Builders of control cabinets share one current-limited 24 V DC supply among several loads, and a fault in one must not drop the rest. They need a power distribution module for a top-hat rail, with places for eight plug-in electronic protectors, which are bought separately.

Each load has five wires: protected plus, two returns, functional earth and status. Five more wires serve a common status circuit, which needs its own resettable protection. The three feed poles (plus, minus, functional earth) must also loop on to a next module.

Load wires must go in quickly, with nothing to tighten, and the five wires of a load must come off together by hand. A screwdriver is allowed for the feed and for taking the module off the rail. The cabinet is closed and dry.

We expect to sell about 5,000 a year at a middle price. The maker produces terminals and connectors. There is no budget for a large tool that serves only this module, and final assembly is by hand.

| Item | Target or limit |
|---|---|
| Current | 40 A in total, 8 A a load |
| Temperature rise of conductors | 30 K at most, in 0 to 50 °C |
| Status circuit | 0.5 A |
| Length along the rail | 190 mm at most |
| Width across the rail | 120 mm at most |
| Height above the rail's back, no protectors | 65 mm at most |
| Mass, no protectors | 550 g at most |
| Rail | EN 60715, 35 x 7.5 x 1 mm |
| Protector | base 12.4 x 50 mm; six blades 6.3 x 0.8 mm (DIN 46244) at 6.8 mm pitch, centre place empty; pushed in with 60 N |
| Feed wires | 0.5 to 10 mm² |
| Load wires | 0.25 to 2.5 mm² |
| Pull on a fixed load wire | 10 N at 0.25 mm², 50 N at 2.5 mm² |
| Pull to take off a load's wires together | 10 to 50 N |
| Plastics that hold live metal | flammability V0 |

---

### What hands do to the module

Current sets the copper, but hands set the structure. Three cases matter:

- A protector goes in with 60 N. Pressed at its outer end, 45 mm from the rail's middle, it lifts the far flange with 60 × (45 − 17.5) / 35 = 47 N.
- A set of load wires comes off with up to 50 N, 33.5 mm from the middle. Near the module's end one foot takes nearly all of it: 50 × (33.5 + 17.5) / 35 = 73 N at one flange.
- A feed screw is tightened. I choose M4 at 1.5 Nm, which gives about 1.5 / (0.2 × 0.004) = 1,875 N.

### Eight protectors in 190 mm

The protectors stand across the rail at 15.5 mm pitch, so their row is 7 × 15.5 + 12.4 = 120.9 mm long. The feed terminal (30 mm) and a column of signal breakers (11.2 mm) fit beside it on a board of 168.5 x 100 mm. Each load's five-pole plug stands in line with its protector. A plug is 15.1 mm wide, which leaves 0.4 mm to the next. A ninth plug carries the status circuit.

| Choice | Taken | Alternative, and why it loses |
|---|---|---|
| Protectors | one row, each across the rail | two rows of four along it: 4 × 50 = 200 mm, too long |
| Carrier | PVC extrusion, about 300 mm² × 154 mm × 1.4 g/cm³ = 65 g | 1 mm steel tray, 135 x 171.5 mm developed, 182 g: about 560 g in all, even without end caps, and it needs insulating |
| Board copper | 105 µm | 35 µm: each 5 mm load track grows to 15 mm, nearly the whole pitch |
| Feed clamp | rising cage | bare screw tip on the strands: 1,875 N / 12.6 mm² = 149 MPa, which crushes soft copper |
| Load clamp | push-in spring | 45 small screws to tighten |
| Rail grip | three separate feet, 10 mm wide | hook extruded along the carrier: 154 mm to flex instead of 30 mm, about five times the force |

### Getting 40 A onto the board

Each feed pole has a copper bar of 5 x 2.5 mm: 40 / 12.5 = 3.2 A/mm². A wire clamp sits at each end of it, so the feed can loop on. A copper post with two pins of 2.8 x 2 mm takes the current down at 3.6 A/mm². It is staked over the bar.

The screw's tip stands on the bar and its head is trapped under a step, so it only turns. The brass cage climbs and squeezes the wire up under the bar, so the clamping force closes within metal. The opening is 5.4 mm wide and 5.2 mm high, and closes to nothing. The screwdriver's torque goes from the terminal body to two board screws 29.7 mm apart, 50 N each, to spare the solder.

### Sockets that stand the push

Each blade spreads two bronze leaves set 0.15 mm apart, which makes them 0.65 mm tight. The contact's two legs carry 8 A through 2 × 1.7 × 0.6 = 2.0 mm².

The socket body passes the push to the board, which rests on its grooves and on two ribs at 8.6 mm either side of the middle. With 60 N in the middle of the 39.1 mm span and 50 mm of board working, the stress is 587 / 21.3 = 28 MPa, or 28 × 15.5 / 10.9 = 40 MPa between contact slots; FR4 bears over 300 MPa.

### Forty-five clamps with nothing to tighten

In each plug pole a brass strip is folded into current bar, roof, back and floor. A stainless spring sits inside and presses the wire on the bar, so no contact force rests on plastic. The leg slopes down toward the wire and wedges when the wire is pulled. An orange pusher bends it away over a 3 mm stroke. Below, the bar ends in a fork, 0.7 mm open, which grips a 1 mm header pin. Two ramped hooks click under the header's ledge and cam off under a firm pull.

### Holding on the rail

Each foot has a rigid hook on one side and a sprung nose on the other, their roots 35.3 mm apart for the 35 mm rail. A wedge beside the nose takes up the play. A screwdriver in the lip draws the nose clear.

### Pieces and how they are made

A long carrier mould would serve only this module. An extrusion die is small, and two short caps close the ends. The sockets, headers, plugs and their contacts run at 40,000 to 240,000 a year, which pays for moulds and stamping tools.

| Piece | Count | Material | Process and what it asks |
|---|---|---|---|
| Carrier profile | 1 | PVC | extruded, sawn, milled; open section |
| End cap, rail foot | 2, 3 | PA6 V0 | moulded; 0.5° draft, cored |
| Socket body | 8 | PBT-GF30 V0 | moulded; chambers cored from below |
| Feed body | 1 | PA6 V0 | moulded with slides |
| Header, plug body, plug cover | 9 each | PA6 V0 | moulded; slides for hooks and windows |
| Pusher | 45 | PA6 V0 | moulded |
| Socket contact | 48 | phosphor bronze | blanked, formed, tinned; bends of two thicknesses |
| Plug contact | 45 | brass C260 | blanked, folded, tinned |
| Header pin | 45 | brass C260 | blanked, tinned |
| Clamp spring | 45 | stainless spring steel 301 | sheared and formed; bends of four thicknesses |
| Feed bar, solder post | 3 each | copper ETP | sheared or blanked, tinned |
| Clamp cage | 6 | brass C360 | sawn from square bar, drilled, broached, tapped |
| Clamp screw | 6 | bolt steel 23MnB4 | cold headed, rolled, hardened, plated |
| Board | 1 | FR4 | etched, drilled, coated |
| Marking strip | 9 | polyester film | die cut |

Bought: two 0.8 A push-to-reset breakers, four 2.9 x 16 and ten 2.2 x 9.5 tapping screws.

### Order of assembly

1. Press contacts into sockets and pins into headers.
2. Push cages with their screws up into the feed body, thread the bars through, push up the posts and stake them.
3. Set everything on the board, tighten the ten screws, then solder and coat.
4. Slide the feet into the carrier, fit one cap, slide in the board, fit the other cap.
5. Slip springs into contacts and contacts into plug bodies; lay pushers in the upturned cover, hold them while you snap it on, and add the strip.
6. Plug in the nine plugs and test.

### Check against the brief

| Target | Verdict |
|---|---|
| 40 A, 8 A, 30 K rise | to be tested once tracks and planes, which aren't in the model yet, are laid out; the 20 mm neck of a plane carries 40 / 2.1 = 19 A/mm². At 50 + 30 = 80 °C the PVC carrier would soften: its temperature has to be worked out |
| Status circuit | to be tested at 50 °C: being thermal, the breakers trip earlier when warm, and carry an estimated 80% of their rating there. A rating of 0.5 A would leave only 0.4 A, so they are rated 0.8 A: 0.8 × 0.8 = 0.64 A |
| Length | met: 171.9 of 190 mm over the raised label fields |
| Width | met: 107.4 of 120 mm over the feet's lips |
| Height | met: 58.9 of 65 mm to the pushers |
| Mass | met: 455 of 550 g |
| Rail | fits; the feet's grip at 73 N and their release are to be tested |
| Protector | blades and base fit; the board bears 60 N; the leaves' push-in force and the feet at 47 N of lift are to be tested |
| Feed wires | met: 5.4 x 5.2 mm down to zero, for at most 5.1 mm at 10 mm² |
| Load wires | to be tested; the throat is 2.9 mm, but the pusher opens an estimated 2.3 to 2.6 mm. Stranded 2.5 mm² wire needs about 2.4 mm, so the stroke may have to grow |
| Wire pull | to be tested |
| Taking off a load's wires | to be tested; estimate 20 to 35 N |
| V0 | met for every moulding that holds live metal; the board's FR4 must be ordered as V0 too |
| Middle price | not costed; due before release |
| One load's fault spares the rest | to be tested with protectors and supply |

These weak spots remain:

- The wire's hold depends on the spring's edge biting into it.
- At full pusher stroke the spring slightly passes its elastic limit, so the first press sets it a little; a thinner strip or a wider bow must still cure that.
- At 1.5 Nm the feed screw sees an estimated 355 MPa, over half the yield strength of class 8.8.
- The board is open, and there is no main fuse: the supply's own current limit protects the planes. A supply that can give more than 40 A would let the loads draw up to 8 × 8 = 64 A and overheat the planes, so the module's instructions must allow only supplies whose lasting current is limited to 40 A; a 40 A fuse would blow too late. The buyer has yet to confirm that limit.
- When cool, the 0.8 A breakers let a status current above 0.5 A last, up to at least 0.8 A. Whether the status contacts bear that is an open question to the buyer.

design.py (build123d, millimetres) builds the pieces and their assembly, and ends with product, the parts list, where each made piece names the folder of its shop programs. Its other words: bodies: what moves as one, the first standing still; joins: how the copies of a body hold; joints: a tree, each at 0 in the pose drawn; after: joints that move first; holds_by: the pair that keeps a setting, or hand, or load; stops: copies that meet at the end of a range; couples: gears, screws, belts and cables; springs: their two ends; order: each copy with the way it comes from, and how far; show: about six seconds of the product at work; stands: false if it is held, hung or bolted down; mounted: what a wall, door or bench holds; comes_out: pulls right out; limbs: a latch, tab or flap that bends as part of its piece; yearly: how many are made in a year; spec: the ratings, loads, sizes and flows of such a product; tools: tool points with their payload. Part 1 of 2:

FILE: design.py
"""DC 24 V power distribution module for a top-hat rail: 40 A in, eight channels of 8 A."""
from math import cos, radians, sin, tan

from build123d import *

DRAFT, PRESS, PLAY, LEAD_IN = 0.5, 0.06, 0.3, 0.3  # each press fit also has a barb, shoulder or stake
CUT = Mode.SUBTRACT
ON = (Align.CENTER, Align.CENTER, Align.MIN)
UNDER = (Align.CENTER, Align.CENTER, Align.MAX)

# Carrier and board; heights from the underside of the feet
LENGTH, WIDTH = 171.5, 105.4
CAP_L, CAP_PLATE, CAP_LOW, CAP_EAR = 8.8, 1.3, 11.4, 31.2
CORNER_LOW, CORNER_TOP, LABEL_Z = 12.7, 30.2, 19.7
PROFILE_L, PROFILE_LOW, PROFILE_TOP, WALL = LENGTH - 2 * CAP_L, 14.2, 29, 1.6
SIDE_Y, STEP, STEP_Z, LIP_Y = 52.5, 0.9, 21.2, 48.7
TRACK_Y, TRACK_DEEP, TRACK_LOW, TRACK_TOP = 38, 2.5, 15.8, 17.8  # T-slot for the feet
RIB_Y = 8.6  # two ribs carry the board between its rows of pins
PORT_Y, PORT_Z, PORT_D, SCREW_SUNK = 48.8, 17.2, 2.2, 2.6
BOARD_L, BOARD_W, BOARD_T, BOARD_TOP = 168.5, 100, 1.6, 27.5
BOARD_LOW = BOARD_TOP - BOARD_T
GROOVE_Y, GROOVE_TOP = BOARD_W / 2 + PLAY, BOARD_TOP + PLAY
TAIL, STAND_OFF = 3.5, 0.8  # solder tails below and their shoulders above the board's top
PILOT_D, PILOT_DEEP = 1.8, 9  # for the screws that hold sockets and feed terminal on the board

# Rail foot for the EN 60715 top-hat rail 35 x 7.5
FOOT_W, FOOT_XS = 10, (-PROFILE_L / 2, 0, PROFILE_L / 2)
PIP_HOLE, PIP_H = 6, 1  # a pip on each foot sits in a hole of the carrier's floor
RAIL_Z, RAIL_Y, RAIL_SLOT, HOOK_REACH = 5.5, 35.3 / 2, 1.1, 1.6
NOSE_SLOT, NOSE_WEDGE = 1.4, 1.1
FRAME_LOW, FRAME_TOP, FRAME_T, HOOK_BACK, BEAM_LOW = 1.5, 12.4, 1, 22, 14

# Sockets for plug-in protectors with DIN 46244 blades 6.3 x 0.8
CHANNELS, CHANNEL_PITCH = 8, 15.5
SOCKET_W, SOCKET_L, SOCKET_H, SOCKET_ROOF, LUG_Z = 12.4, 50, 22, 2, 17.8
BLADE_PITCH = 6.8
BLADE_YS = [k * BLADE_PITCH for k in (3, 2, 1, -1, -2, -3)]  # line, ground, common, status out, status in, load
CODING_X, CODING_W, CODING_DEEP = 2.1, 2.4, 8
FORK_T, FORK_R, FORK_W, FORK_SEAT, BARB = 0.6, 1.2, 10.2, 4, 0.2
LEAF_W, LEAF_GAP, LEAF_TOP, LEAF_ROOT, LIP_L = 4.2, 0.15, 19.4, 2.6, 1
LEAF_SLANT, LIP_SLANT = 20, 30  # degrees
LEG_X, LEG_W, FORK_MID = 3.6, 1.7, FORK_R + FORK_T / 2
SOCKETS = [(-31.8 + k * CHANNEL_PITCH, 20) for k in range(CHANNELS)]

# Five-pole headers and plugs at 5.08 pitch; x from the header's middle, a plug's z from the header's rim
POLES, POLE_PITCH = 5, 5.08
POLE_YS = [(2 - k) * POLE_PITCH for k in range(POLES)]
GAP_YS = [y - POLE_PITCH / 2 for y in POLE_YS[:-1]]
HEADER_W, HEADER_L, HEADER_H, HEADER_FLOOR, LEDGE_X, LEDGE_Z = 7.8, 27.3, 12, 3, 4.8, 8.7
PIN, PIN_X, PIN_TOP, PIN_SEAT = 1, -1.8, 10, 1.2
NOSE_W, NOSE_L, NOSE_H, NOSE_KEY = 6.2, 25.7, 7.9, 1.4
PLUG_LEFT, PLUG_RIGHT, PLUG_L, PLUG_H, EAVES_X = -3.8, 9.7, 26.6, 15, 11.3
BODY_W, BODY_L, BODY_H, BODY_RIM, BODY_PLAY = 11.9, 24.8, 9.4, 4.2, 0.2
FLOOR_H, CEILING, CHAMBER = 0.8, 13.8, 4.25
PLUG_X, PLUG_W = (PLUG_LEFT + PLUG_RIGHT) / 2, PLUG_RIGHT - PLUG_LEFT
FUNNEL_EDGE, WINDOW_Z, EYE_Z, EYE_D = 1.3, 4.6, 3, 1.3
STUD_D, STUD_L = 1, 0.5
HOOK_Y, HOOK_W, HOOK_BARB, HOOK_SWING, PLUG_STROKE = 8.5, 2.6, 0.3, 6, 9
HOOK_CATCH = LEDGE_Z - HEADER_H - 0.2
STRIP_X, STRIP_W, STRIP_L, STRIP_T = 5.8, 3.7, POLES * POLE_PITCH, 0.1
PUSHER_X, PUSHER_T, PUSHER_W, PUSHER_TOP = 2.75, 1.8, 4.1, 17.4
PUSHER_STROKE, PUSHER_STEP, TOE_R = 3, 0.4, 0.45
RUNNER_W, RUNNER_R, RUNNER_LOW, SPUR_L, SPUR_Y = 0.9, 0.4, 8.5, 1.1, -1.1
CONTACT_T, CONTACT_R, CONTACT_W, CONTACT_X = 0.6, 0.5, 4, -1.6  # x of the face that the wire lies on
CONTACT_TOP, CONTACT_LOW, CONTACT_TIP = BODY_H - 0.1, 4.2, -7.7
SPRING_T, SPRING_W, SPRING_R, SPRING_DROP, SPRING_TAIL, BOW_X, BOW_Z = 0.45, 3.1, 1.8, 1.1, 4, 5.9, 10.85
SPRING_SLANT, SPRING_LEAN, SPRING_RISE, SPRING_PRELOAD = 20, 20, 2, 5  # degrees of leg, back, tail and bow
HEADERS = [(-35.9 + k * CHANNEL_PITCH, -33.5) for k in range(CHANNELS)] + [(-75, 33.5)]  # eight load plugs and the signal plug

# Three-pole feed terminal with two rising-cage clamps a pole; z from the board
FEED_X, FEED_Y, FEED_PITCH, FEED_D, FEED_H = -66.3, -27.6, 10, 36.5, 28.7
FEED_XS, FEED_W = (-FEED_PITCH, 0, FEED_PITCH), 3 * FEED_PITCH
CLAMP_Y, PEG_Y, PEG_Z = 6.9, 14.9, 17.3
MOUTH_W, MOUTH_LOW, MOUTH_TOP = 8.1, 2.8, 17
THROAT_W, THROAT_TOP, THROAT_Y = 5.4, 9.9, 13.4  # for wire of 0.5 to 10 mm2
THROAT_LOW = 4.7
BAR_T, BAR_W, BAR_L = 2.5, 5, 26
POST_T, POST_W, POST_HORN, POST_PIN_X, POST_PIN_W = 2, 8.4, 1.5, 2.2, 2.8
CAGE_W, CAGE_Y, CAGE_LOW, CAGE_ROOF, CAGE_R = 8, 7.5, 0.2, 5, 0.2
SCREW_D, SCREW_PITCH, SCREW_L = 4, 0.7, 12  # M4
SCREW_HEAD_D, SCREW_HEAD_H, SLOT_W, SLOT_DEEP = 5.7, 2.2, 0.86, 1.2  # for an ISO 2380 blade 0.8 x 4
FEED_SCREWS = [(side * FEED_PITCH / 2, side * 14) for side in (-1, 1)]
BAR_TOP, CAGE_STROKE = THROAT_TOP + BAR_T, THROAT_TOP - THROAT_LOW
CAGE_TOP, POST_TOP = BAR_TOP + CAGE_ROOF, BAR_TOP + POST_HORN
POCKET_W, POCKET_H = CAGE_W + 2 * PLAY, CAGE_TOP + CAGE_STROKE + 0.4
WELL_STEP = BAR_TOP + SCREW_L + SCREW_HEAD_H + PLAY

# Signal breakers
BREAKERS = [(-45.8, 6.8), (-45.8, 35.6)]
BREAKER_H, BUTTON_SUNK, BUTTON_STROKE = 27.2, 0.4, 2
BREAKER_PIN_YS = (-11, -1, 9)

# Places on the board and their holes
FORKS = [(x, y + dy) for x, y in SOCKETS for dy in BLADE_YS]
PINS = [(x + PIN_X, y + dy) for x, y in HEADERS for dy in POLE_YS]
POSTS = [(FEED_X + dx, FEED_Y) for dx in FEED_XS]
FORK_TAILS = [(x + dx, y - FORK_MID) for x, y in FORKS for dx in (-LEG_X, LEG_X)]
POST_PINS = [(x + dx, y) for x, y in POSTS for dx in (-POST_PIN_X, POST_PIN_X)]
BREAKER_PINS = [(x, y + dy) for x, y in BREAKERS for dy in BREAKER_PIN_YS]
BOARD_SCREWS = SOCKETS + [(FEED_X + dx, FEED_Y + dy) for dx, dy in FEED_SCREWS]
FORK_SLOT, PIN_HOLE, POST_HOLE, BREAKER_HOLE, SCREW_HOLE = (2.3, 1), 1.7, 3.7, 1.3, 2.4


def symmetric(half):
    """A closed outline from its right half."""
    return half + [(-u, *rest) for u, *rest in reversed(half) if u]


# The socket contact's middle strip: straights and turns from one lip, round the U, to the other
LEAF, LIP = radians(LEAF_SLANT), radians(LIP_SLANT)
LEAF_L = (FORK_R - LEAF_GAP / 2 - 2 * FORK_MID * (1 - cos(LEAF))) / sin(LEAF)
LIP_END = (-(LEAF_GAP + FORK_T) / 2 - FORK_MID * (1 - cos(LIP)) - LIP_L * sin(LIP), LEAF_TOP)
FORK_Z = LEAF_TOP - LIP_L * cos(LIP) - FORK_MID * (sin(LIP) + 2 * sin(LEAF)) - LEAF_L * cos(LEAF) - LEAF_ROOT
FORK_PATH = [(LIP_L, -LIP_SLANT - LEAF_SLANT), (LEAF_L, LEAF_SLANT), (LEAF_ROOT, 180), (LEAF_ROOT, LEAF_SLANT), (LEAF_L, -LIP_SLANT - LEAF_SLANT), (LIP_L, 0)]

# The clamp spring: tail, heel, back, bow, knee, and the leg that runs under the pusher's toe to the current bar
SLANT, LEAN, RISE = radians(SPRING_SLANT), radians(SPRING_LEAN), radians(SPRING_RISE)
BOW_MID, BOW_OUT, SPRING_Y = SPRING_R + SPRING_T / 2, SPRING_R + SPRING_T, (SPRING_W - CONTACT_W) / 2
SPRING_BACK = (BOW_Z - FLOOR_H - CONTACT_T - BOW_OUT * cos(RISE) - SPRING_TAIL * sin(RISE)) / cos(LEAN)
SPRING_END = (BOW_X - SPRING_BACK * sin(LEAN) + BOW_MID * sin(RISE) - SPRING_TAIL * cos(RISE), FLOOR_H + CONTACT_T + SPRING_T / 2 * cos(RISE))
KNEE_X, KNEE_Z = BOW_X - 2 * BOW_MID, BOW_Z - SPRING_DROP
SPRING_LEG = (KNEE_X + SPRING_R * sin(SLANT) - CONTACT_X) / cos(SLANT)
SPRING_PATH = [(SPRING_TAIL, 90 - SPRING_LEAN - SPRING_RISE), (SPRING_BACK, 180 + SPRING_LEAN), (SPRING_DROP, SPRING_SLANT - 90), (SPRING_LEG, 0)]
TOE_X, PUSHER_LOW = PUSHER_X - PUSHER_T / 2 - PUSHER_STEP + TOE_R, CONTACT_TOP + PUSHER_STROKE
TOE_Z = KNEE_Z - (SPRING_R - TOE_R) / cos(SLANT) - (KNEE_X - TOE_X) * tan(SLANT)

# The plug contact's side wall with the slot for the pusher's runner, and its edges that are folded into current bar, roof, back and floor
WEB_LEFT, WEB_RIGHT, WEB_LOW, WEB_TOP = CONTACT_X + CONTACT_R, BOW_X + BOW_OUT - CONTACT_R, FLOOR_H + CONTACT_T + CONTACT_R, BOW_Z + BOW_OUT - CONTACT_R
GUIDE_X, GUIDE_W = PUSHER_X - (PUSHER_T + BODY_PLAY) / 2, RUNNER_W + BODY_PLAY
GUIDE_EDGE = [(CONTACT_TOP, LEAD_IN), (RUNNER_LOW - PUSHER_STROKE, RUNNER_R + BODY_PLAY / 2)]
GUIDE = [(GUIDE_X, *corner) for corner in GUIDE_EDGE] + [(GUIDE_X + GUIDE_W, *corner) for corner in reversed(GUIDE_EDGE)]
CONTACT_WEB = [(WEB_LEFT, CONTACT_LOW), (WEB_LEFT, CONTACT_TOP), *GUIDE, (4, CONTACT_TOP), (4, WEB_TOP), (WEB_RIGHT - 0.6, WEB_TOP),
               (WEB_RIGHT, WEB_TOP - 0.6), (WEB_RIGHT, 8.4), (6, WEB_LOW + 0.6, 1), (2.8, WEB_LOW), (WEB_LEFT + 0.6, WEB_LOW), (WEB_LEFT + 0.6, CONTACT_LOW)]
CONTACT_FOLDS, FLANGE = [CONTACT_WEB[k:k + 2] for k in (0, 7, 9, 12)], CONTACT_W - CONTACT_T - CONTACT_R

# Flat parts of the stampings: across, along, corner radius
FORK_LEG = [
    (LEAF_W / 2, FORK_Z + 0.3, 0), (LEG_X - LEG_W / 2, FORK_Z + 0.3, 0.3), (LEG_X - LEG_W / 2, -TAIL, 0.5), (LEG_X + LEG_W / 2, -TAIL, 0.5),  # slit and tail
    (LEG_X + LEG_W / 2, STAND_OFF, 0.3), (FORK_W / 2, STAND_OFF, 0), (FORK_W / 2, 2, 0), (FORK_W / 2 + BARB, 2, 0), (FORK_W / 2, 2.8, 0),  # barb
    (FORK_W / 2, FORK_SEAT, 0), (LEG_X + LEG_W / 2, FORK_SEAT, 0), (LEG_X + LEG_W / 2, FORK_Z + LEAF_ROOT - 0.3, 0.8), (LEAF_W / 2, FORK_Z + LEAF_ROOT - 0.3, 0)]
PIN_BLANK = symmetric([
    (0.3, -TAIL, 0), (PIN / 2, 0.6 - TAIL, 0), (PIN / 2, 0.3, 0), (PIN / 2 + BARB, PIN_SEAT, 0), (PIN / 2, PIN_SEAT, 0),  # tail and barb
    (PIN / 2, HEADER_FLOOR, 0), (1.2, HEADER_FLOOR, 0), (1.2, HEADER_FLOOR + 0.9, 0), (PIN / 2, HEADER_FLOOR + 1, 0),  # collar
    (PIN / 2, PIN_TOP - 0.6, 0), (0.25, PIN_TOP, 0)])
CONTACT_FORK = [(FLANGE - CONTACT_W / 2, CONTACT_LOW, 0), (FLANGE - CONTACT_W / 2, CONTACT_LOW - 0.8, 0.3), *symmetric([
    (1.8, CONTACT_LOW - 0.8, 0), (1.6, CONTACT_TIP, 0.3), (0.8, CONTACT_TIP, 0), (0.3, CONTACT_TIP + 1, 0.7), (0.6, CONTACT_TIP + 2, 1), (0.5, 2.1, 0.45)]),
    (-CONTACT_W / 2, CONTACT_LOW, 0)]
POST_HALF = [(POST_PIN_X - POST_PIN_W / 2, 2, 0.75), (POST_PIN_X - POST_PIN_W / 2, -TAIL, 1), (POST_PIN_X + POST_PIN_W / 2, -TAIL, 1),  # pin
             (POST_PIN_X + POST_PIN_W / 2, STAND_OFF, 1), (POST_W / 2, 2, 1), (POST_W / 2, POST_TOP, 0.5)]


def outline(corners, plane=Plane.XY):
    """A face from its corners (u, v) or (u, v, radius)."""
    with BuildSketch(plane) as sketch:
        with BuildLine():
            Polyline([corner[:2] for corner in corners], close=True)
        make_face()
        for u, v, *radius in corners:
            if any(radius):
                fillet(sketch.vertices().sort_by_distance((u, v, 0))[0], radius[0])
    return sketch.sketch


def bent_strip(plane, start, heading, path, radius, thickness):
    """The side view of a strip whose middle line runs straight and turns left, step by step."""
    with BuildSketch(plane) as side:
        with BuildLine():
            for straight, turn in path:
                run = PolarLine(start, straight, heading)
                if turn:
                    start, heading = JernArc(run @ 1, run % 1, radius + thickness / 2, turn) @ 1, heading + turn
        trace(line_width=thickness)
    return side.sketch


def drafted(section, *depths, mode=Mode.ADD, angle=DRAFT):
    """Extrudes a section by each depth, narrowing by the draft angle."""
    solids = []
    for face in section.faces():
        for depth in depths:
            way = face.normal_at() * depth
            prism = Solid.extrude(face, way)
            solids.append(prism.draft(prism.faces().filter_by(Plane(face), reverse=True), Plane(face.center(), z_dir=way), angle))
    add(solids, mode=mode)


def block(width, depth, z, rise, places=((0, 0),), mode=Mode.ADD, key=0):
    """Drafted blocks or pockets from height z; key bevels their two right corners."""
    with BuildSketch(Plane.XY.offset(z)) as plan:
        with Locations(*places):
            Rectangle(width, depth)
        if key:
            chamfer(plan.vertices().group_by(Axis.X)[-1], key)
    drafted(plan.sketch, rise, mode=mode)


def pilot(depth):
    """A cored hole for a board screw, up from the underside."""
    return Solid.make_cone(PILOT_D / 2, PILOT_D / 2 - depth * tan(radians(DRAFT)), depth)


def carrier_section():
    """Side walls with board grooves and screw bosses, floor with the track, two ribs."""
    track, floor, upper = TRACK_Y + TRACK_DEEP, TRACK_TOP + WALL, SIDE_Y - STEP
    return outline(symmetric([
        (track, TRACK_TOP), (track, TRACK_LOW), (TRACK_Y, TRACK_LOW), (TRACK_Y, PROFILE_LOW), (SIDE_Y, PROFILE_LOW, 0.8),
        (SIDE_Y, STEP_Z), (upper, STEP_Z + STEP), (upper, PROFILE_TOP, 0.9), (LIP_Y, PROFILE_TOP, 0.5), (LIP_Y, GROOVE_TOP),
        (GROOVE_Y, GROOVE_TOP), (GROOVE_Y, BOARD_LOW), (LIP_Y - 1, BOARD_LOW), (LIP_Y - 1, BOARD_LOW - WALL), (upper - WALL, BOARD_LOW - WALL, 0.8),
        (upper - WALL, PORT_Z + 3, 0.8), (PORT_Y - 3, PORT_Z + 3, 2), (PORT_Y - 3, TRACK_LOW, 0.8), (track + WALL, TRACK_LOW, 0.8),
        (track + WALL, floor, 1.5), (RIB_Y + WALL / 2, floor, 0.8), (RIB_Y + WALL / 2, BOARD_LOW), (RIB_Y - WALL / 2, BOARD_LOW), (RIB_Y - WALL / 2, floor, 0.8)]))


def make_carrier_profile():
    with BuildPart() as profile:
        with BuildSketch(Plane.YZ):
            add(carrier_section())
            for side in (-1, 1):  # screw ports, slit toward the middle
                with Locations((side * PORT_Y, PORT_Z)):
                    Circle(PORT_D / 2, mode=CUT)
                with Locations(Location((side * PORT_Y, PORT_Z), side * 45)):
                    Rectangle(1.1, 4, align=(Align.CENTER, Align.MIN), mode=CUT)
        extrude(amount=PROFILE_L / 2, both=True)
        with Locations(*[(x, 0) for x in FOOT_XS]):
            Hole(PIP_HOLE / 2)
    return profile.part


def make_end_cap():
    """The outer face lies at x = 0; grooves and track run on from the profile."""
    edge = WIDTH / 2
    with BuildPart() as cap:
        extrude(outline(symmetric([(edge, CAP_LOW, 1.5), (edge, CAP_EAR, 1.5), (LIP_Y, CAP_EAR, 2), (LIP_Y - 2, PROFILE_TOP)]), Plane.YZ), CAP_PLATE)
        with BuildSketch(Plane.YZ.offset(CAP_PLATE)) as corners:
            add(outline([(PORT_Y - 4, CORNER_LOW), (edge, CORNER_LOW, 0.6), (edge, CORNER_TOP, 1), (LIP_Y, CORNER_TOP), (LIP_Y, GROOVE_TOP),
                         (GROOVE_Y, GROOVE_TOP), (GROOVE_Y, PORT_Z + 4), (PORT_Y - 4, PORT_Z + 4, 2)]))
            mirror(about=Plane.YZ)
            add(carrier_section())
        drafted(corners.sketch, CAP_L - CAP_PLATE)
        for y, low, top in ((GROOVE_Y, BOARD_LOW, GROOVE_TOP), (TRACK_Y + TRACK_DEEP, TRACK_LOW, TRACK_TOP)):  # lead-ins for board and foot
            drafted(outline(symmetric([(y + LEAD_IN, low - LEAD_IN), (y + LEAD_IN, top + LEAD_IN)]), Plane.YZ.offset(CAP_L)), -1.5, mode=CUT, angle=15)
        with Locations(*[Location((0, y, PORT_Z), (0, -90, 0)) for y in (-PORT_Y, PORT_Y)]):
            CounterBoreHole(1.65, 3, SCREW_SUNK)
        with Locations((CAP_L, 0)):
            Hole(PIP_HOLE / 2)
        with Locations((0, 0, LABEL_Z)):  # raised label field
            Box(0.4, 12, 6)
    return cap.part


def make_rail_foot():
    """The nose hangs in a frame on two thin legs, which sway forward for the rail or a screwdriver in the lip.
    The wedge at its root meets the rail's edge 0.4 before the frame is at rest, and presses the rail onto seat and hook."""
    neck, slot, catch, pip = TRACK_Y - PLAY, RAIL_Z - RAIL_SLOT, RAIL_Z - NOSE_SLOT, (PIP_HOLE - PLAY) / 2
    head = symmetric([(-neck, TRACK_LOW + PLAY), (-neck - TRACK_DEEP, TRACK_LOW + PLAY), (-neck - TRACK_DEEP, TRACK_TOP)])
    hook, leg, strap = RAIL_Y - HOOK_REACH, -RAIL_Y - FRAME_T, FRAME_LOW + FRAME_T
    with BuildPart() as foot:
        with BuildSketch(Plane.YZ) as side:
            add(outline([
                (-neck, FRAME_TOP), *head, (neck, BEAM_LOW),  # tongues in the track
                (HOOK_BACK, BEAM_LOW, 1), (HOOK_BACK, 0, 1.2), (hook, 0, 0.5), (hook, slot), (RAIL_Y, slot), (RAIL_Y, RAIL_Z),  # fixed hook
                (-16.4, RAIL_Z), (-16.4, RAIL_Z + 0.6), (-11.5, 8.6), (-13.2, 11.6), (-11.9, BEAM_LOW, 0.3), (-13.6, BEAM_LOW, 1),  # seat
                (-RAIL_Y, 7, 2), (-RAIL_Y, catch + NOSE_WEDGE), (NOSE_WEDGE - RAIL_Y, catch),  # wedge
                (-hook, catch), (-hook, catch - 0.4), (-RAIL_Y - 0.2, FRAME_LOW, 1),  # nose and its ramp
                (-54, FRAME_LOW, 0.8), (-54.8, 6, 0.3), (-53.6, 6, 0.3), (-53, strap + 0.2, 0.3), (-51.6, strap + 0.2, 0.3),  # release lip
                (-53, FRAME_TOP - FRAME_T), (-54, FRAME_TOP - FRAME_T), (-54, FRAME_TOP, 0.4)]))
            add(outline([(-50.6, strap, 0.5), (leg, strap, 0.5), (leg, 7.3, 3), (-14.8, BEAM_LOW, 0.4), (-35.8, BEAM_LOW),
                         (-35.8, FRAME_TOP - 1.5), (-52, FRAME_TOP - 1.2, 0.5)]), mode=CUT)  # the spring frame's window
        drafted(side.sketch, -FOOT_W / 2, FOOT_W / 2)
        with Locations((0, 0, TRACK_TOP)):  # the pip's cone lifts the floor on the way in, until the board holds that down; its heel catches
            Cone(pip + PIP_H, pip - PIP_H, 2 * PIP_H)
            with Locations((0.1 - PIP_H, 0)):
                Cylinder(pip - PIP_H, 2 * PIP_H)
        extrude(outline([(HOOK_BACK - 1, 1), (28, 7.5), (neck - 0.5, 11), (neck - 0.5, BEAM_LOW + 1), (HOOK_BACK - 1, BEAM_LOW + 1)], Plane.YZ), 1, both=True)  # gusset
        with BuildSketch(Plane.YZ.offset(-FOOT_W / 2)) as cores:  # cored from the left
            with Locations((5.2, 11.6)):
                with GridLocations(10.4, 0, 3, 1):
                    RectangleRounded(8.8, 8, 1)
            with Locations((19.8, 4)):
                Rectangle(1.4, 5)
        drafted(cores.sketch, FOOT_W - 2, mode=CUT)
    return foot.part


def make_board():
    with BuildPart() as board:
        with BuildSketch():
            Rectangle(BOARD_L, BOARD_W)
            with Locations(*FORK_TAILS):
                SlotOverall(*FORK_SLOT, mode=CUT)
            for d, places in ((PIN_HOLE, PINS), (POST_HOLE, POST_PINS), (BREAKER_HOLE, BREAKER_PINS), (SCREW_HOLE, BOARD_SCREWS)):
                with Locations(*places):
                    Circle(d / 2, mode=CUT)
        extrude(amount=BOARD_T)
    return board.part


def coding_slots():
    with BuildPart() as slots:
        block(CODING_W, 1.4, SOCKET_H, -CODING_DEEP, [(-CODING_X, 0), (CODING_X, 0)])
    return slots.part


def make_socket_body():
    roof = SOCKET_H - SOCKET_ROOF
    with BuildPart() as socket:
        for rise in (-LUG_Z, SOCKET_H - LUG_Z):
            block(SOCKET_W, SOCKET_L, LUG_Z, rise)
        with Locations((0, 0, LUG_Z)):  # lugs for a protector's retaining clip
            with GridLocations(7.6, SOCKET_L, 2, 2):
                Box(4.4, 2.6, 2.2, align=ON)
        block(9.5, 5.1, 0, roof, [(0, y) for y in BLADE_YS + [0]], CUT)  # chambers
        block(1.8, 1.2, roof, -8, [(x, y) for x in (-4.15, 4.15) for y in BLADE_YS])  # ribs guide the blades' edges
        block(4.9, BLADE_PITCH, roof, -roof)  # screw boss
        add(pilot(SOCKET_H - CODING_DEEP - 2), mode=CUT)
        with Locations(*[(0, y - FORK_MID) for y in BLADE_YS]):
            Box(FORK_W - PRESS, FORK_T - PRESS, FORK_SEAT, align=ON, mode=CUT)  # contact seats
        with BuildSketch(Plane.XY.offset(SOCKET_H)) as mouths:  # mouths for DIN 46244 blades 6.3 x 0.8
            with Locations(*[(0, y) for y in BLADE_YS]):
                Rectangle(6.9, 1.4)
        drafted(mouths.sketch, -SOCKET_ROOF, mode=CUT, angle=5)
        add(coding_slots(), mode=CUT)
        with Locations((0, BLADE_YS[0] - 1, roof)):  # test notch at the line contact
            Cylinder(0.9, SOCKET_ROOF, align=ON, mode=CUT)
    return socket.part


def make_socket_contact():
    """A U of two leaves, which the blade spreads with its faces; it sways on two legs whose barbs bite into the seat."""
    with BuildPart() as fork:
        extrude(bent_strip(Plane.YZ, LIP_END, LIP_SLANT - 90, FORK_PATH, FORK_R, FORK_T), LEAF_W / 2, both=True)
        mirror(extrude(outline(FORK_LEG, Plane.XZ.offset(FORK_MID)), FORK_T / 2, both=True), Plane.YZ)
    return fork.part


def make_header():
    side = HEADER_W / 2
    with BuildPart() as header:
        for rise in (-LEDGE_Z, HEADER_H - LEDGE_Z):
            block(HEADER_W, HEADER_L, LEDGE_Z, rise)
        ledge = [(side - 0.1, LEDGE_Z - 0.6), (LEDGE_X, LEDGE_Z), (LEDGE_X, LEDGE_Z + 1.4), (side + 0.4, HEADER_H), (side - 0.1, HEADER_H)]
        extrude(outline(ledge, Plane.XZ), HEADER_L / 2 - 0.05, both=True)
        block(NOSE_W + BODY_PLAY, NOSE_L + BODY_PLAY, HEADER_H, HEADER_FLOOR - HEADER_H, mode=CUT, key=NOSE_KEY)
        chamfer(header.faces().sort_by(Axis.Z)[-1].inner_wires()[0].edges(), LEAD_IN)
        with Locations(*[(0, y) for y in POLE_YS]):  # the floor lies between each pin's collar and barb
            Box(NOSE_W, 2.6, PIN_SEAT, align=ON, mode=CUT)
            with Locations((PIN_X, 0)):
                Box(PIN - PRESS, PIN - PRESS, HEADER_FLOOR, align=ON, mode=CUT)
        with Locations(*[(side, y, 3.6) for y in GAP_YS]):  # dimples between the poles
            Cylinder(0.35, 0.45, rotation=(0, 90, 0), mode=CUT)
    return header.part


def make_header_pin():
    """The plug's fork grips its rolled faces."""
    with BuildPart() as pin:
        extrude(outline(PIN_BLANK, Plane.XZ), PIN / 2, both=True)
    return pin.part


def cover_room(play=BODY_PLAY):
    """The inside of the plug's cover, stepped up over pushers and springs; without play, the body's outside."""
    slack = play - 2 * BODY_H * tan(radians(DRAFT))
    left, right = PUSHER_X - (PUSHER_T + PLAY) / 2 + BODY_PLAY - play, PLUG_X + (BODY_W + slack) / 2
    with BuildPart() as room:
        block(BODY_W + play, BODY_L + play, 0, BODY_H, [(PLUG_X, 0)])
        block(right - left, BODY_L + slack, BODY_H, CEILING - BODY_H, [((left + right) / 2, 0)])
    return room.part


def make_plug_body():
    taper = 2 * (CEILING - FLOOR_H) * tan(radians(DRAFT))
    chambers = [(PLUG_X, y) for y in POLE_YS + [-BODY_L / 2, BODY_L / 2]]
    with BuildPart() as body:
        with Locations(*[(PLUG_X, y, EYE_Z) for y in POLE_YS[1:-1]]):  # ramped studs for the cover's eyes, away from its stiff corners
            Cylinder(STUD_D / 2, BODY_W + 2 * STUD_L, rotation=(0, 90, 0))
        ramps = symmetric([(BODY_W / 2 + STUD_L + 0.3, EYE_Z - 0.6), (BODY_W / 2, EYE_Z + 0.6)])
        extrude(outline([(PLUG_X + x, z) for x, z in ramps], Plane.XZ), PLUG_L / 2, both=True, mode=Mode.INTERSECT)
        add(cover_room(play=0))
        for width, low in ((2 * (PLUG_X - CONTACT_X + CONTACT_T) + BODY_PLAY, FLOOR_H), (PLUG_W, BODY_RIM)):
            block(width + taper, CHAMBER + taper, CEILING, low - CEILING, chambers, CUT)
        block(NOSE_W, NOSE_L, 0, -NOSE_H, key=NOSE_KEY)
        chamfer(body.edges().group_by(Axis.Z)[0], LEAD_IN)
        block(3.4, CONTACT_W, -NOSE_H, NOSE_H, [(PIN_X + 1, y) for y in POLE_YS], CUT)
        with Locations(*[(CONTACT_X - CONTACT_T / 2, y) for y in POLE_YS]):  # the forks float by more than the nose's play
            Box(CONTACT_T + BODY_PLAY, 3.8, FLOOR_H, align=ON, mode=CUT)
        knee = LEDGE_Z - HEADER_H
        hook = [(0, 0.4), (0, 0), (0.7, 0, 0.3), (0.05, knee), (-HOOK_BARB, HOOK_CATCH), (0.1, -4.5), (0.5, -4.5), (0.6, knee), (1.4, 0, 0.3), (2, 0), (2, 0.4)]
        for y in (-HOOK_Y, HOOK_Y):
            extrude(outline([(LEDGE_X + dx, *rest) for dx, *rest in hook], Plane.XZ.offset(y)), HOOK_W / 2, both=True)
    return body.part


def make_plug_cover():
    end = PLUG_L / 2 - 0.15
    with BuildPart() as cover:
        block(PLUG_W, PLUG_L, 0, PLUG_H, [(PLUG_X, 0)])
        with Locations((PLUG_RIGHT, 0, PLUG_H)):  # eaves over the ribs
            Box(2 * (EAVES_X - PLUG_RIGHT), 2 * end, 0.9, align=UNDER)
        rib = [(PLUG_RIGHT - 0.3, WINDOW_Z - 0.3), (EAVES_X, WINDOW_Z + 2), (EAVES_X, PLUG_H), (PLUG_RIGHT - 0.3, PLUG_H)]
        for y in GAP_YS + [end - 0.4]:
            extrude(outline(rib, Plane.XZ.offset(-y)), 0.4, both=True)
        extrude(outline([(0.8, PLUG_H), (3.8, PLUG_H), (3.7, PLUG_H + 1.6), (1.3, PLUG_H + 1.6)], Plane.XZ), end, both=True)  # teeth between the pushers
        with Locations((PLUG_LEFT, 0, 13.1)):  # marker groove
            Box(1.8, PLUG_L, 2, mode=CUT)
        add(cover_room(), mode=CUT)
        with Locations(*[(0, y) for y in POLE_YS]):
            with Locations((PUSHER_X, 0, PLUG_H)):  # pusher guide
                Box(5, PUSHER_W + PLAY, 2, align=ON, mode=CUT)
                Box(PUSHER_T + PLAY, PUSHER_W + PLAY, PLUG_H - CEILING, align=UNDER, mode=CUT)
            with Locations((8.2, 0, PLUG_H)):  # test opening above the spring
                Box(1, 2, PLUG_H - CEILING, align=UNDER, mode=CUT)
            with Locations((9.3, 0, PLUG_H)):
                Cylinder(1.2, 0.3, align=UNDER, mode=CUT)
            with Locations((PLUG_RIGHT, 0, WINDOW_Z)):  # test window on the spring's back
                Box(2, 2.1, 1.6, align=ON, mode=CUT)
            with Locations((PLUG_LEFT, 0, EYE_Z), (PLUG_RIGHT, 0, EYE_Z)):
                Cylinder(EYE_D / 2, 2, rotation=(0, 90, 0), mode=CUT)
        for y in POLE_YS:  # funnels for wire to 2.5 mm2: wide for the insulation, then 2.9 for a DIN 46228 ferrule
            for r, z in ((1.9, PLUG_H), (1.85, 11.6), (1.45, BODY_H)):
                with BuildSketch(Plane((FUNNEL_EDGE - r - (PLUG_H - z) * tan(radians(DRAFT)), y, z))):
                    Circle(r)
            loft(ruled=True, mode=CUT)
    return cover.part


def make_plug_contact():
    """A frame that takes all the spring's force and floats in its chamber; its current bar ends in a fork, 0.7 open for the header's pin."""
    wall = Plane.XZ.offset((CONTACT_T - CONTACT_W) / 2)
    with BuildPart() as contact:
        extrude(outline(CONTACT_WEB, wall), CONTACT_T / 2, both=True)
        for fold in CONTACT_FOLDS:
            start, end = (wall.from_local_coords(corner) for corner in fold)
            across = Plane(start, wall.z_dir.cross(end - start), end - start)
            extrude(bent_strip(across, (CONTACT_R + CONTACT_T / 2, CONTACT_W - CONTACT_T / 2), -90, [(FLANGE, -90)], CONTACT_R, CONTACT_T), (end - start).length, across.z_dir)
        extrude(outline(CONTACT_FORK, Plane.YZ.offset(CONTACT_X - CONTACT_T / 2)), CONTACT_T / 2, both=True)
    return contact.part


def make_clamp_spring():
    """As fitted: the bow lies in the frame's corner and the tail slides on its floor, so that the whole back bends."""
    with BuildPart() as spring:
        extrude(bent_strip(Plane.XZ.offset(-SPRING_Y), SPRING_END, SPRING_RISE, SPRING_PATH, SPRING_R, SPRING_T), SPRING_W / 2, both=True)
    return spring.part


def make_pusher():
    """Its runner leads the spring's side thrust into the contact's side wall, and stops on it with the shoulder.
    Step and spur stop under the cover."""
    side, left = PUSHER_T / 2, -PUSHER_T / 2 - PUSHER_STEP
    with BuildPart() as pusher:
        extrude(outline([(-side, PUSHER_LOW), (side - 0.1, PUSHER_LOW), (side, PLUG_H), (side, PUSHER_TOP), (0.45, PUSHER_TOP), (0, PUSHER_TOP - 0.6),
                         (-0.45, PUSHER_TOP), (-side, PUSHER_TOP)], Plane.XZ), PUSHER_W / 2, both=True)
        with BuildSketch(Plane.XZ.offset(-SPRING_Y)):  # toe
            with Locations((left + TOE_R, TOE_Z)):
                Circle(TOE_R)
            add(outline([(left, TOE_Z), (left + 2 * TOE_R, TOE_Z), (side - 0.6, BODY_H), (side - 0.1, PUSHER_LOW), (-side, PUSHER_LOW), (-side, BODY_H), (left, BODY_H)]))
        extrude(amount=SPRING_W / 2, both=True)
        front = SPRING_Y - SPRING_W / 2
        runner = [(-side, RUNNER_LOW, RUNNER_R), (RUNNER_W - side, RUNNER_LOW, RUNNER_R), (RUNNER_W - side, PUSHER_LOW), (-side, PUSHER_LOW)]
        extrude(outline(runner, Plane.XZ.offset(-PUSHER_W / 2)), PUSHER_W / 2 - front)
        spur = [(-side, TOE_Z), (-side, BODY_H), (-side - SPUR_L, BODY_H), (-side - SPUR_L, TOE_Z, TOE_R)]  # beside the wire's way
        extrude(outline(spur, Plane.XZ.offset(-SPUR_Y)), SPUR_Y - front)
    return pusher.part


def make_marking_strip():
    with BuildPart() as strip:
        Box(STRIP_W, STRIP_L, STRIP_T, align=ON)
    return strip.part


def make_feed_body():
    """It carries each bar at its middle and keys both its ends, and takes the clamp screws' torque to two screws in the board."""
    face = FEED_D / 2
    clamps, poles = [(x, y) for x in FEED_XS for y in (-CLAMP_Y, CLAMP_Y)], [(x, 0) for x in FEED_XS]
    with BuildPart() as body:
        drafted(outline(symmetric([
            (face, -1), (face, 22, 0.9), (16.6, 22, 0.6), (15.2, 20.3), (13.7, 21.8), (13.7, 22.6), (13, 22.6), (12.4, 23.2),
            (12.4, 24), (11.7, 24), (10.9, 24.8), (12.8, 26.8, 1.5), (11, FEED_H + 0.2, 1.5)]), Plane.YZ), -FEED_W / 2, FEED_W / 2)
        Box(FEED_W, 2 * FEED_D, FEED_H, align=ON, mode=Mode.INTERSECT)
        block(POCKET_W, POCKET_W, 0, POCKET_H, [(x, y) for x in FEED_XS for y in (-CAGE_Y, CAGE_Y)], CUT)  # cage pockets
        block(7.4, 6.6, FEED_H, -5, poles, CUT)  # test wells
        block(7.4, 3.4, FEED_H, POST_TOP - FEED_H, poles, CUT)  # shafts for probe and staking punch
        block(POST_W + PLAY, POST_T + PLAY, 0, POST_TOP, poles, CUT)
        with Locations(*[(x, -BAR_L / 2, THROAT_TOP) for x in FEED_XS]):  # the bars' seats, open to the back
            Box(BAR_W - PRESS, FEED_D, BAR_T, align=(Align.CENTER, Align.MIN, Align.MIN), mode=CUT)
        with Locations(*FEED_SCREWS):
            add(pilot(PILOT_DEEP), mode=CUT)
        with Locations(*[(x, y, WELL_STEP) for x, y in clamps]):  # the well's step keeps the screw in
            Cylinder((SCREW_HEAD_D + PLAY) / 2, 4, align=UNDER, mode=CUT)
            Cone(2.6, 2.75, 5, align=ON, mode=CUT)
        for side in (-1, 1):
            for x in FEED_XS:  # wire funnels
                for y, w, low, top in ((face, MOUTH_W, MOUTH_LOW, MOUTH_TOP), *[(THROAT_Y - k, THROAT_W, THROAT_LOW, THROAT_TOP) for k in (0, 2)]):
                    with BuildSketch(Plane.XZ.offset(side * y)):
                        with Locations((x, (low + top) / 2)):
                            Rectangle(w, top - low)
                loft(ruled=True, mode=CUT)
            with Locations(Plane((0, -side * PEG_Y, PEG_Z), z_dir=(side, 0, 0))):  # stacking peg in its dimple, and its socket at the other end
                with Locations((0, 0, FEED_W / 2)):
                    Cone(1.9, 2.1, 0.4, align=UNDER, mode=CUT)
                    Cylinder(1.5, 0.4, align=UNDER)
                    Cone(1.5, 1.4, 4, align=ON)
                with Locations((0, 0, -FEED_W / 2)):
                    Cone(1.55, 1.3, FEED_W - 3, align=ON, mode=CUT)
        ends = body.edges().group_by(Axis.X)
        chamfer(ends[0] + ends[-1], 0.4)
    return body.part


def make_feed_bar():
    with BuildPart() as bar:
        Box(BAR_W, BAR_L, BAR_T, align=ON)
    return bar.part


def make_solder_post():
    """A plate with two pins; the feed bar lies between its horns, whose inner edges are staked down over it."""
    side = BAR_W / 2
    lug = [(side + 1, POST_TOP), (side + 1, BAR_TOP + 1), (side - 0.5, BAR_TOP + 1), (side - 0.5, BAR_TOP), (side, BAR_TOP)]
    with BuildPart() as post:
        extrude(outline(symmetric([*POST_HALF, *lug, (side, THROAT_TOP)]), Plane.XZ), POST_T / 2, both=True)
    return post.part


def make_clamp_cage():
    with BuildPart() as cage:
        with BuildSketch(Plane.XZ):
            with Locations((0, CAGE_LOW)):
                Rectangle(CAGE_W, CAGE_TOP - CAGE_LOW, align=(Align.CENTER, Align.MIN))
            with Locations((0, THROAT_LOW)):
                RectangleRounded(THROAT_W, BAR_TOP - THROAT_LOW, CAGE_R, align=(Align.CENTER, Align.MIN), mode=CUT)
        extrude(amount=CAGE_W / 2, both=True)
        with Locations((0, CAGE_Y - CLAMP_Y, CAGE_TOP)):
            Hole(SCREW_D / 2, CAGE_ROOF)
    return cage.part


def make_clamp_screw():
    with BuildPart() as screw:
        Cylinder(SCREW_HEAD_D / 2, SCREW_HEAD_H, align=ON)
        Cylinder(SCREW_D / 2, SCREW_L, align=UNDER)
        chamfer(screw.edges().sort_by(Axis.Z)[-1], 0.2)
        with Locations((0, 0, SCREW_HEAD_H)):
            Box(SCREW_HEAD_D, SLOT_W, SLOT_DEEP, align=UNDER, mode=CUT)
    return screw.part


def make_breaker():
    with BuildPart() as breaker:
        with Locations((0, BREAKER_PIN_YS[1])):
            Box(11.2, 27, 12, align=ON)
        Cylinder(5.5, BREAKER_H, align=ON)
        chamfer(breaker.edges().sort_by(Axis.Z)[-1], 1.2)
        with Locations((0, 0, BREAKER_H)):
            CounterSinkHole(2.05, 2.9, BUTTON_SUNK + 6 + BUTTON_STROKE, 100)
        with Locations(*[(0, y) for y in BREAKER_PIN_YS]):
            Cylinder(0.5, TAIL, align=UNDER)
    return breaker.part


def make_breaker_button():
    with BuildPart() as button:
        Cylinder(2, 6, align=UNDER)
        fillet(button.edges().sort_by(Axis.Z)[-1], 0.3)
    return button.part


def tapping_screw(d, length, head_d, head_h):
    with BuildPart() as screw:
        revolve(outline([(0, -length), (0.1 * d, -length), (d / 2, 0.8 * d - length), (d / 2, 0), (head_d / 2, 0), (head_d / 2, head_h, head_h / 2), (0, head_h)], Plane.XZ), Axis.Z)
        for plane in (Plane.XZ, Plane.YZ):  # cross recess
            extrude(outline(symmetric([(0.17 * d, 0.7), (0.55 * d, head_h)]), plane), 0.12 * d, both=True, mode=CUT)
    return screw.part


def make_cap_screw():
    return tapping_screw(2.9, 16, 5.5, 2.4)


def make_board_screw():
    return tapping_screw(2.2, 9.5, 4.2, 1.8)

if __name__ == "__main__":
    cap, cap_screw, board_screw, foot = make_end_cap(), make_cap_screw(), make_board_screw(), make_rail_foot()
    socket, fork, header, pin = make_socket_body(), make_socket_contact(), make_header(), make_header_pin()
    plug, cover, contact, spring = make_plug_body(), make_plug_cover(), make_plug_contact(), make_clamp_spring()
    pusher, strip, breaker, button = make_pusher(), make_marking_strip(), make_breaker(), make_breaker_button()
    bar, post, cage, screw = make_feed_bar(), make_solder_post(), make_clamp_cage(), make_clamp_screw()
    ends = [Rot(0, 0, turn) * Location((-LENGTH / 2, 0, 0)) for turn in (0, 180)]
    clamps = [Location((x, y, BOARD_TOP), (0, 0, turn)) for x, y in POSTS for turn in (0, 180)]
    plug_z = BOARD_TOP + HEADER_H
    assembly = Compound(children=[
        Location((0, 0, 0)) * make_carrier_profile(),  # Carrier profile-1
        *[end * cap for end in ends],  # End cap
        *[end * Location((SCREW_SUNK, y, PORT_Z), (0, -90, 0)) * cap_screw for end in ends for y in (-PORT_Y, PORT_Y)],  # Cap screw
        *[Location((x, 0, 0)) * foot for x in FOOT_XS],  # Rail foot
        Location((0, 0, BOARD_LOW)) * make_board(),  # Board-1
        *[Location((x, y, BOARD_LOW), (180, 0, 0)) * board_screw for x, y in BOARD_SCREWS],  # Board screw
        *[Location((x, y, BOARD_TOP)) * socket for x, y in SOCKETS],  # Socket body
        *[Location((x, y, BOARD_TOP)) * fork for x, y in FORKS],  # Socket contact
        *[Location((x, y, BOARD_TOP)) * header for x, y in HEADERS],  # Header
        *[Location((x, y, BOARD_TOP)) * pin for x, y in PINS],  # Header pin
        *[Location((x, y, plug_z)) * plug for x, y in HEADERS],  # Plug body
        *[Location((x, y, plug_z)) * cover for x, y in HEADERS],  # Plug cover
        *[Location((x - PIN_X, y, plug_z)) * contact for x, y in PINS],  # Plug contact
        *[Location((x - PIN_X, y, plug_z)) * spring for x, y in PINS],  # Clamp spring
        *[Location((x - PIN_X + PUSHER_X, y, plug_z)) * pusher for x, y in PINS],  # Pusher
        *[Location((x + STRIP_X, y, plug_z + PLUG_H)) * strip for x, y in HEADERS],  # Marking strip
        Location((FEED_X, FEED_Y, BOARD_TOP)) * make_feed_body(),  # Feed body-1
        *[Location((x, y, BOARD_TOP + THROAT_TOP)) * bar for x, y in POSTS],  # Feed bar
        *[Location((x, y, BOARD_TOP)) * post for x, y in POSTS],  # Solder post
        *[clamp * Location((0, -CAGE_Y, 0)) * cage for clamp in clamps],  # Clamp cage
        *[clamp * Location((0, -CLAMP_Y, BAR_TOP + SCREW_L), (0, 0, 45)) * screw for clamp in clamps],  # Clamp screw
        *[Location((x, y, BOARD_TOP)) * breaker for x, y in BREAKERS],  # Breaker
        *[Location((x, y, BOARD_TOP + BREAKER_H - BUTTON_SUNK)) * button for x, y in BREAKERS],  # Breaker button
    ])


def copies(piece, count, unit=1):
    """The names of a piece's copies in one unit that holds count of them."""
    return [f"{piece}-{count * (unit - 1) + k + 1}" for k in range(count)]


def on_pole(n, x, z, y=0):
    """A point of a plug at its pole n."""
    return [PINS[n - 1][0] - PIN_X + x, PINS[n - 1][1] + y, BOARD_TOP + HEADER_H + z]


def put(names, way, travel):
    return {"put": names, "from": way, "travel": travel}


UP, DOWN, LEFT, RIGHT, FRONT, BACK = [0, 0, 1], [0, 0, -1], [-1, 0, 0], [1, 0, 0], [0, -1, 0], [0, 1, 0]
BLACK, BREAKER = "#38383a plastic", "thermal circuit breaker for boards, 0.8 A 30 V DC, changeover, push to reset"
PLUG_NS, SOCKET_NS, FEED_NS, BREAKER_NS = (range(1, len(places) + 1) for places in (HEADERS, SOCKETS, POSTS, BREAKERS))
POLE_NS = [(k + 1, k // POLES + 1) for k in range(len(PINS))]  # pole, its plug
CLAMP_NS = [(k + 1, k // 2 + 1) for k in range(2 * len(POSTS))]  # clamp, its bar
CLAMP_AT = [[x, y + dy, BOARD_TOP + BAR_TOP] for x, y in POSTS for dy in (-CLAMP_Y, CLAMP_Y)]
MADE = {
    "Carrier profile": ("PVC", "#dcdcdc plastic"), "End cap": ("PA6 V0", BLACK), "Rail foot": ("PA6 V0", BLACK), "Board": ("FR4", "green"),
    "Socket body": ("PBT-GF30 V0", BLACK), "Socket contact": ("phosphor bronze", "tin"), "Header": ("PA6 V0", BLACK), "Header pin": ("brass C260", "tin"),
    "Plug body": ("PA6 V0", BLACK), "Plug cover": ("PA6 V0", BLACK), "Plug contact": ("brass C260", "tin"),
    "Clamp spring": ("stainless spring steel 301", "stainless steel"), "Pusher": ("PA6 V0", "#e8862a plastic"), "Marking strip": ("polyester film", "white plastic"),
    "Feed body": ("PA6 V0", BLACK), "Feed bar": ("copper ETP", "tin"), "Solder post": ("copper ETP", "tin"),
    "Clamp cage": ("brass C360", "brass"), "Clamp screw": ("bolt steel 23MnB4", "zinc steel")}
PIECES = {name: {"folder": name.lower().replace(" ", "_"), "material": material, "finish": finish} for name, (material, finish) in MADE.items()}
for springy in ("Clamp spring", "Plug contact", "Socket contact"):  # the forks are drawn as made, narrower than what they grip
    PIECES[springy]["flexible"] = True
PIECES["Solder post"]["set"] = True
PIECES["Clamp screw"]["threads"] = [{"male": True, "d": SCREW_D, "pitch": SCREW_PITCH, "from": [0, 0, -SCREW_PITCH], "to": [0, 0, -SCREW_L]}]
PIECES["Clamp cage"]["threads"] = [{"male": False, "d": SCREW_D, "pitch": SCREW_PITCH, "from": [0, CAGE_Y - CLAMP_Y, CAGE_TOP], "to": [0, CAGE_Y - CLAMP_Y, BAR_TOP]}]

product = {
    "name": "DC 24 V power distribution module",
    "yearly": 5000,
    # Protectors and rail are sold separately; the signal plug's wire bridge is packed loose and left out
    "pieces": {**PIECES, "Cap screw": {"bought": "TAPPING 2.9x16"}, "Board screw": {"bought": "TAPPING 2.2x9.5"},
               "Breaker": {"bought": BREAKER, "finish": BLACK, "material": "PA6 V0", "grams": 6},
               "Breaker button": {"bought": BREAKER, "finish": "#d8483c plastic", "material": "PA6 V0", "grams": 0.1}},
    "bodies": {
        "carrier": ["Carrier profile-1"],
        **{f"plug {p}": [f"Plug body-{p}", f"Plug cover-{p}", f"Marking strip-{p}", *copies("Plug contact", POLES, p), *copies("Clamp spring", POLES, p)] for p in PLUG_NS},
        **{f"pusher {n}": [f"Pusher-{n}"] for n, _ in POLE_NS},
        **{f"screw {n}": [f"Clamp screw-{n}"] for n, _ in CLAMP_NS},
        **{f"cage {n}": [f"Clamp cage-{n}"] for n, _ in CLAMP_NS},
        **{f"button {n}": [f"Breaker button-{n}"] for n in BREAKER_NS}},
    "joins": [
        ["Rail foot-2", "Carrier profile-1", "snap"],  # the outer feet's pips are shut in between profile and cap
        *[[fork, f"Socket body-{s}", "press"] for s in SOCKET_NS for fork in copies("Socket contact", len(BLADE_YS), s)],
        *[[f"Header pin-{n}", f"Header-{p}", "press"] for n, p in POLE_NS],
        *[[f"Plug cover-{p}", f"Plug body-{p}", "snap"] for p in PLUG_NS],
        *[[f"Marking strip-{p}", f"Plug cover-{p}", "glue"] for p in PLUG_NS],
        *[[f"Feed bar-{n}", "Feed body-1", "press"] for n in FEED_NS],
        *[[f"Solder post-{n}", f"Feed bar-{n}", "stake"] for n in FEED_NS],
        *[[name, "Board-1", "solder"] for name in copies("Socket contact", len(FORKS)) + copies("Header pin", len(PINS)) + copies("Solder post", 3) + copies("Breaker", 2)]],
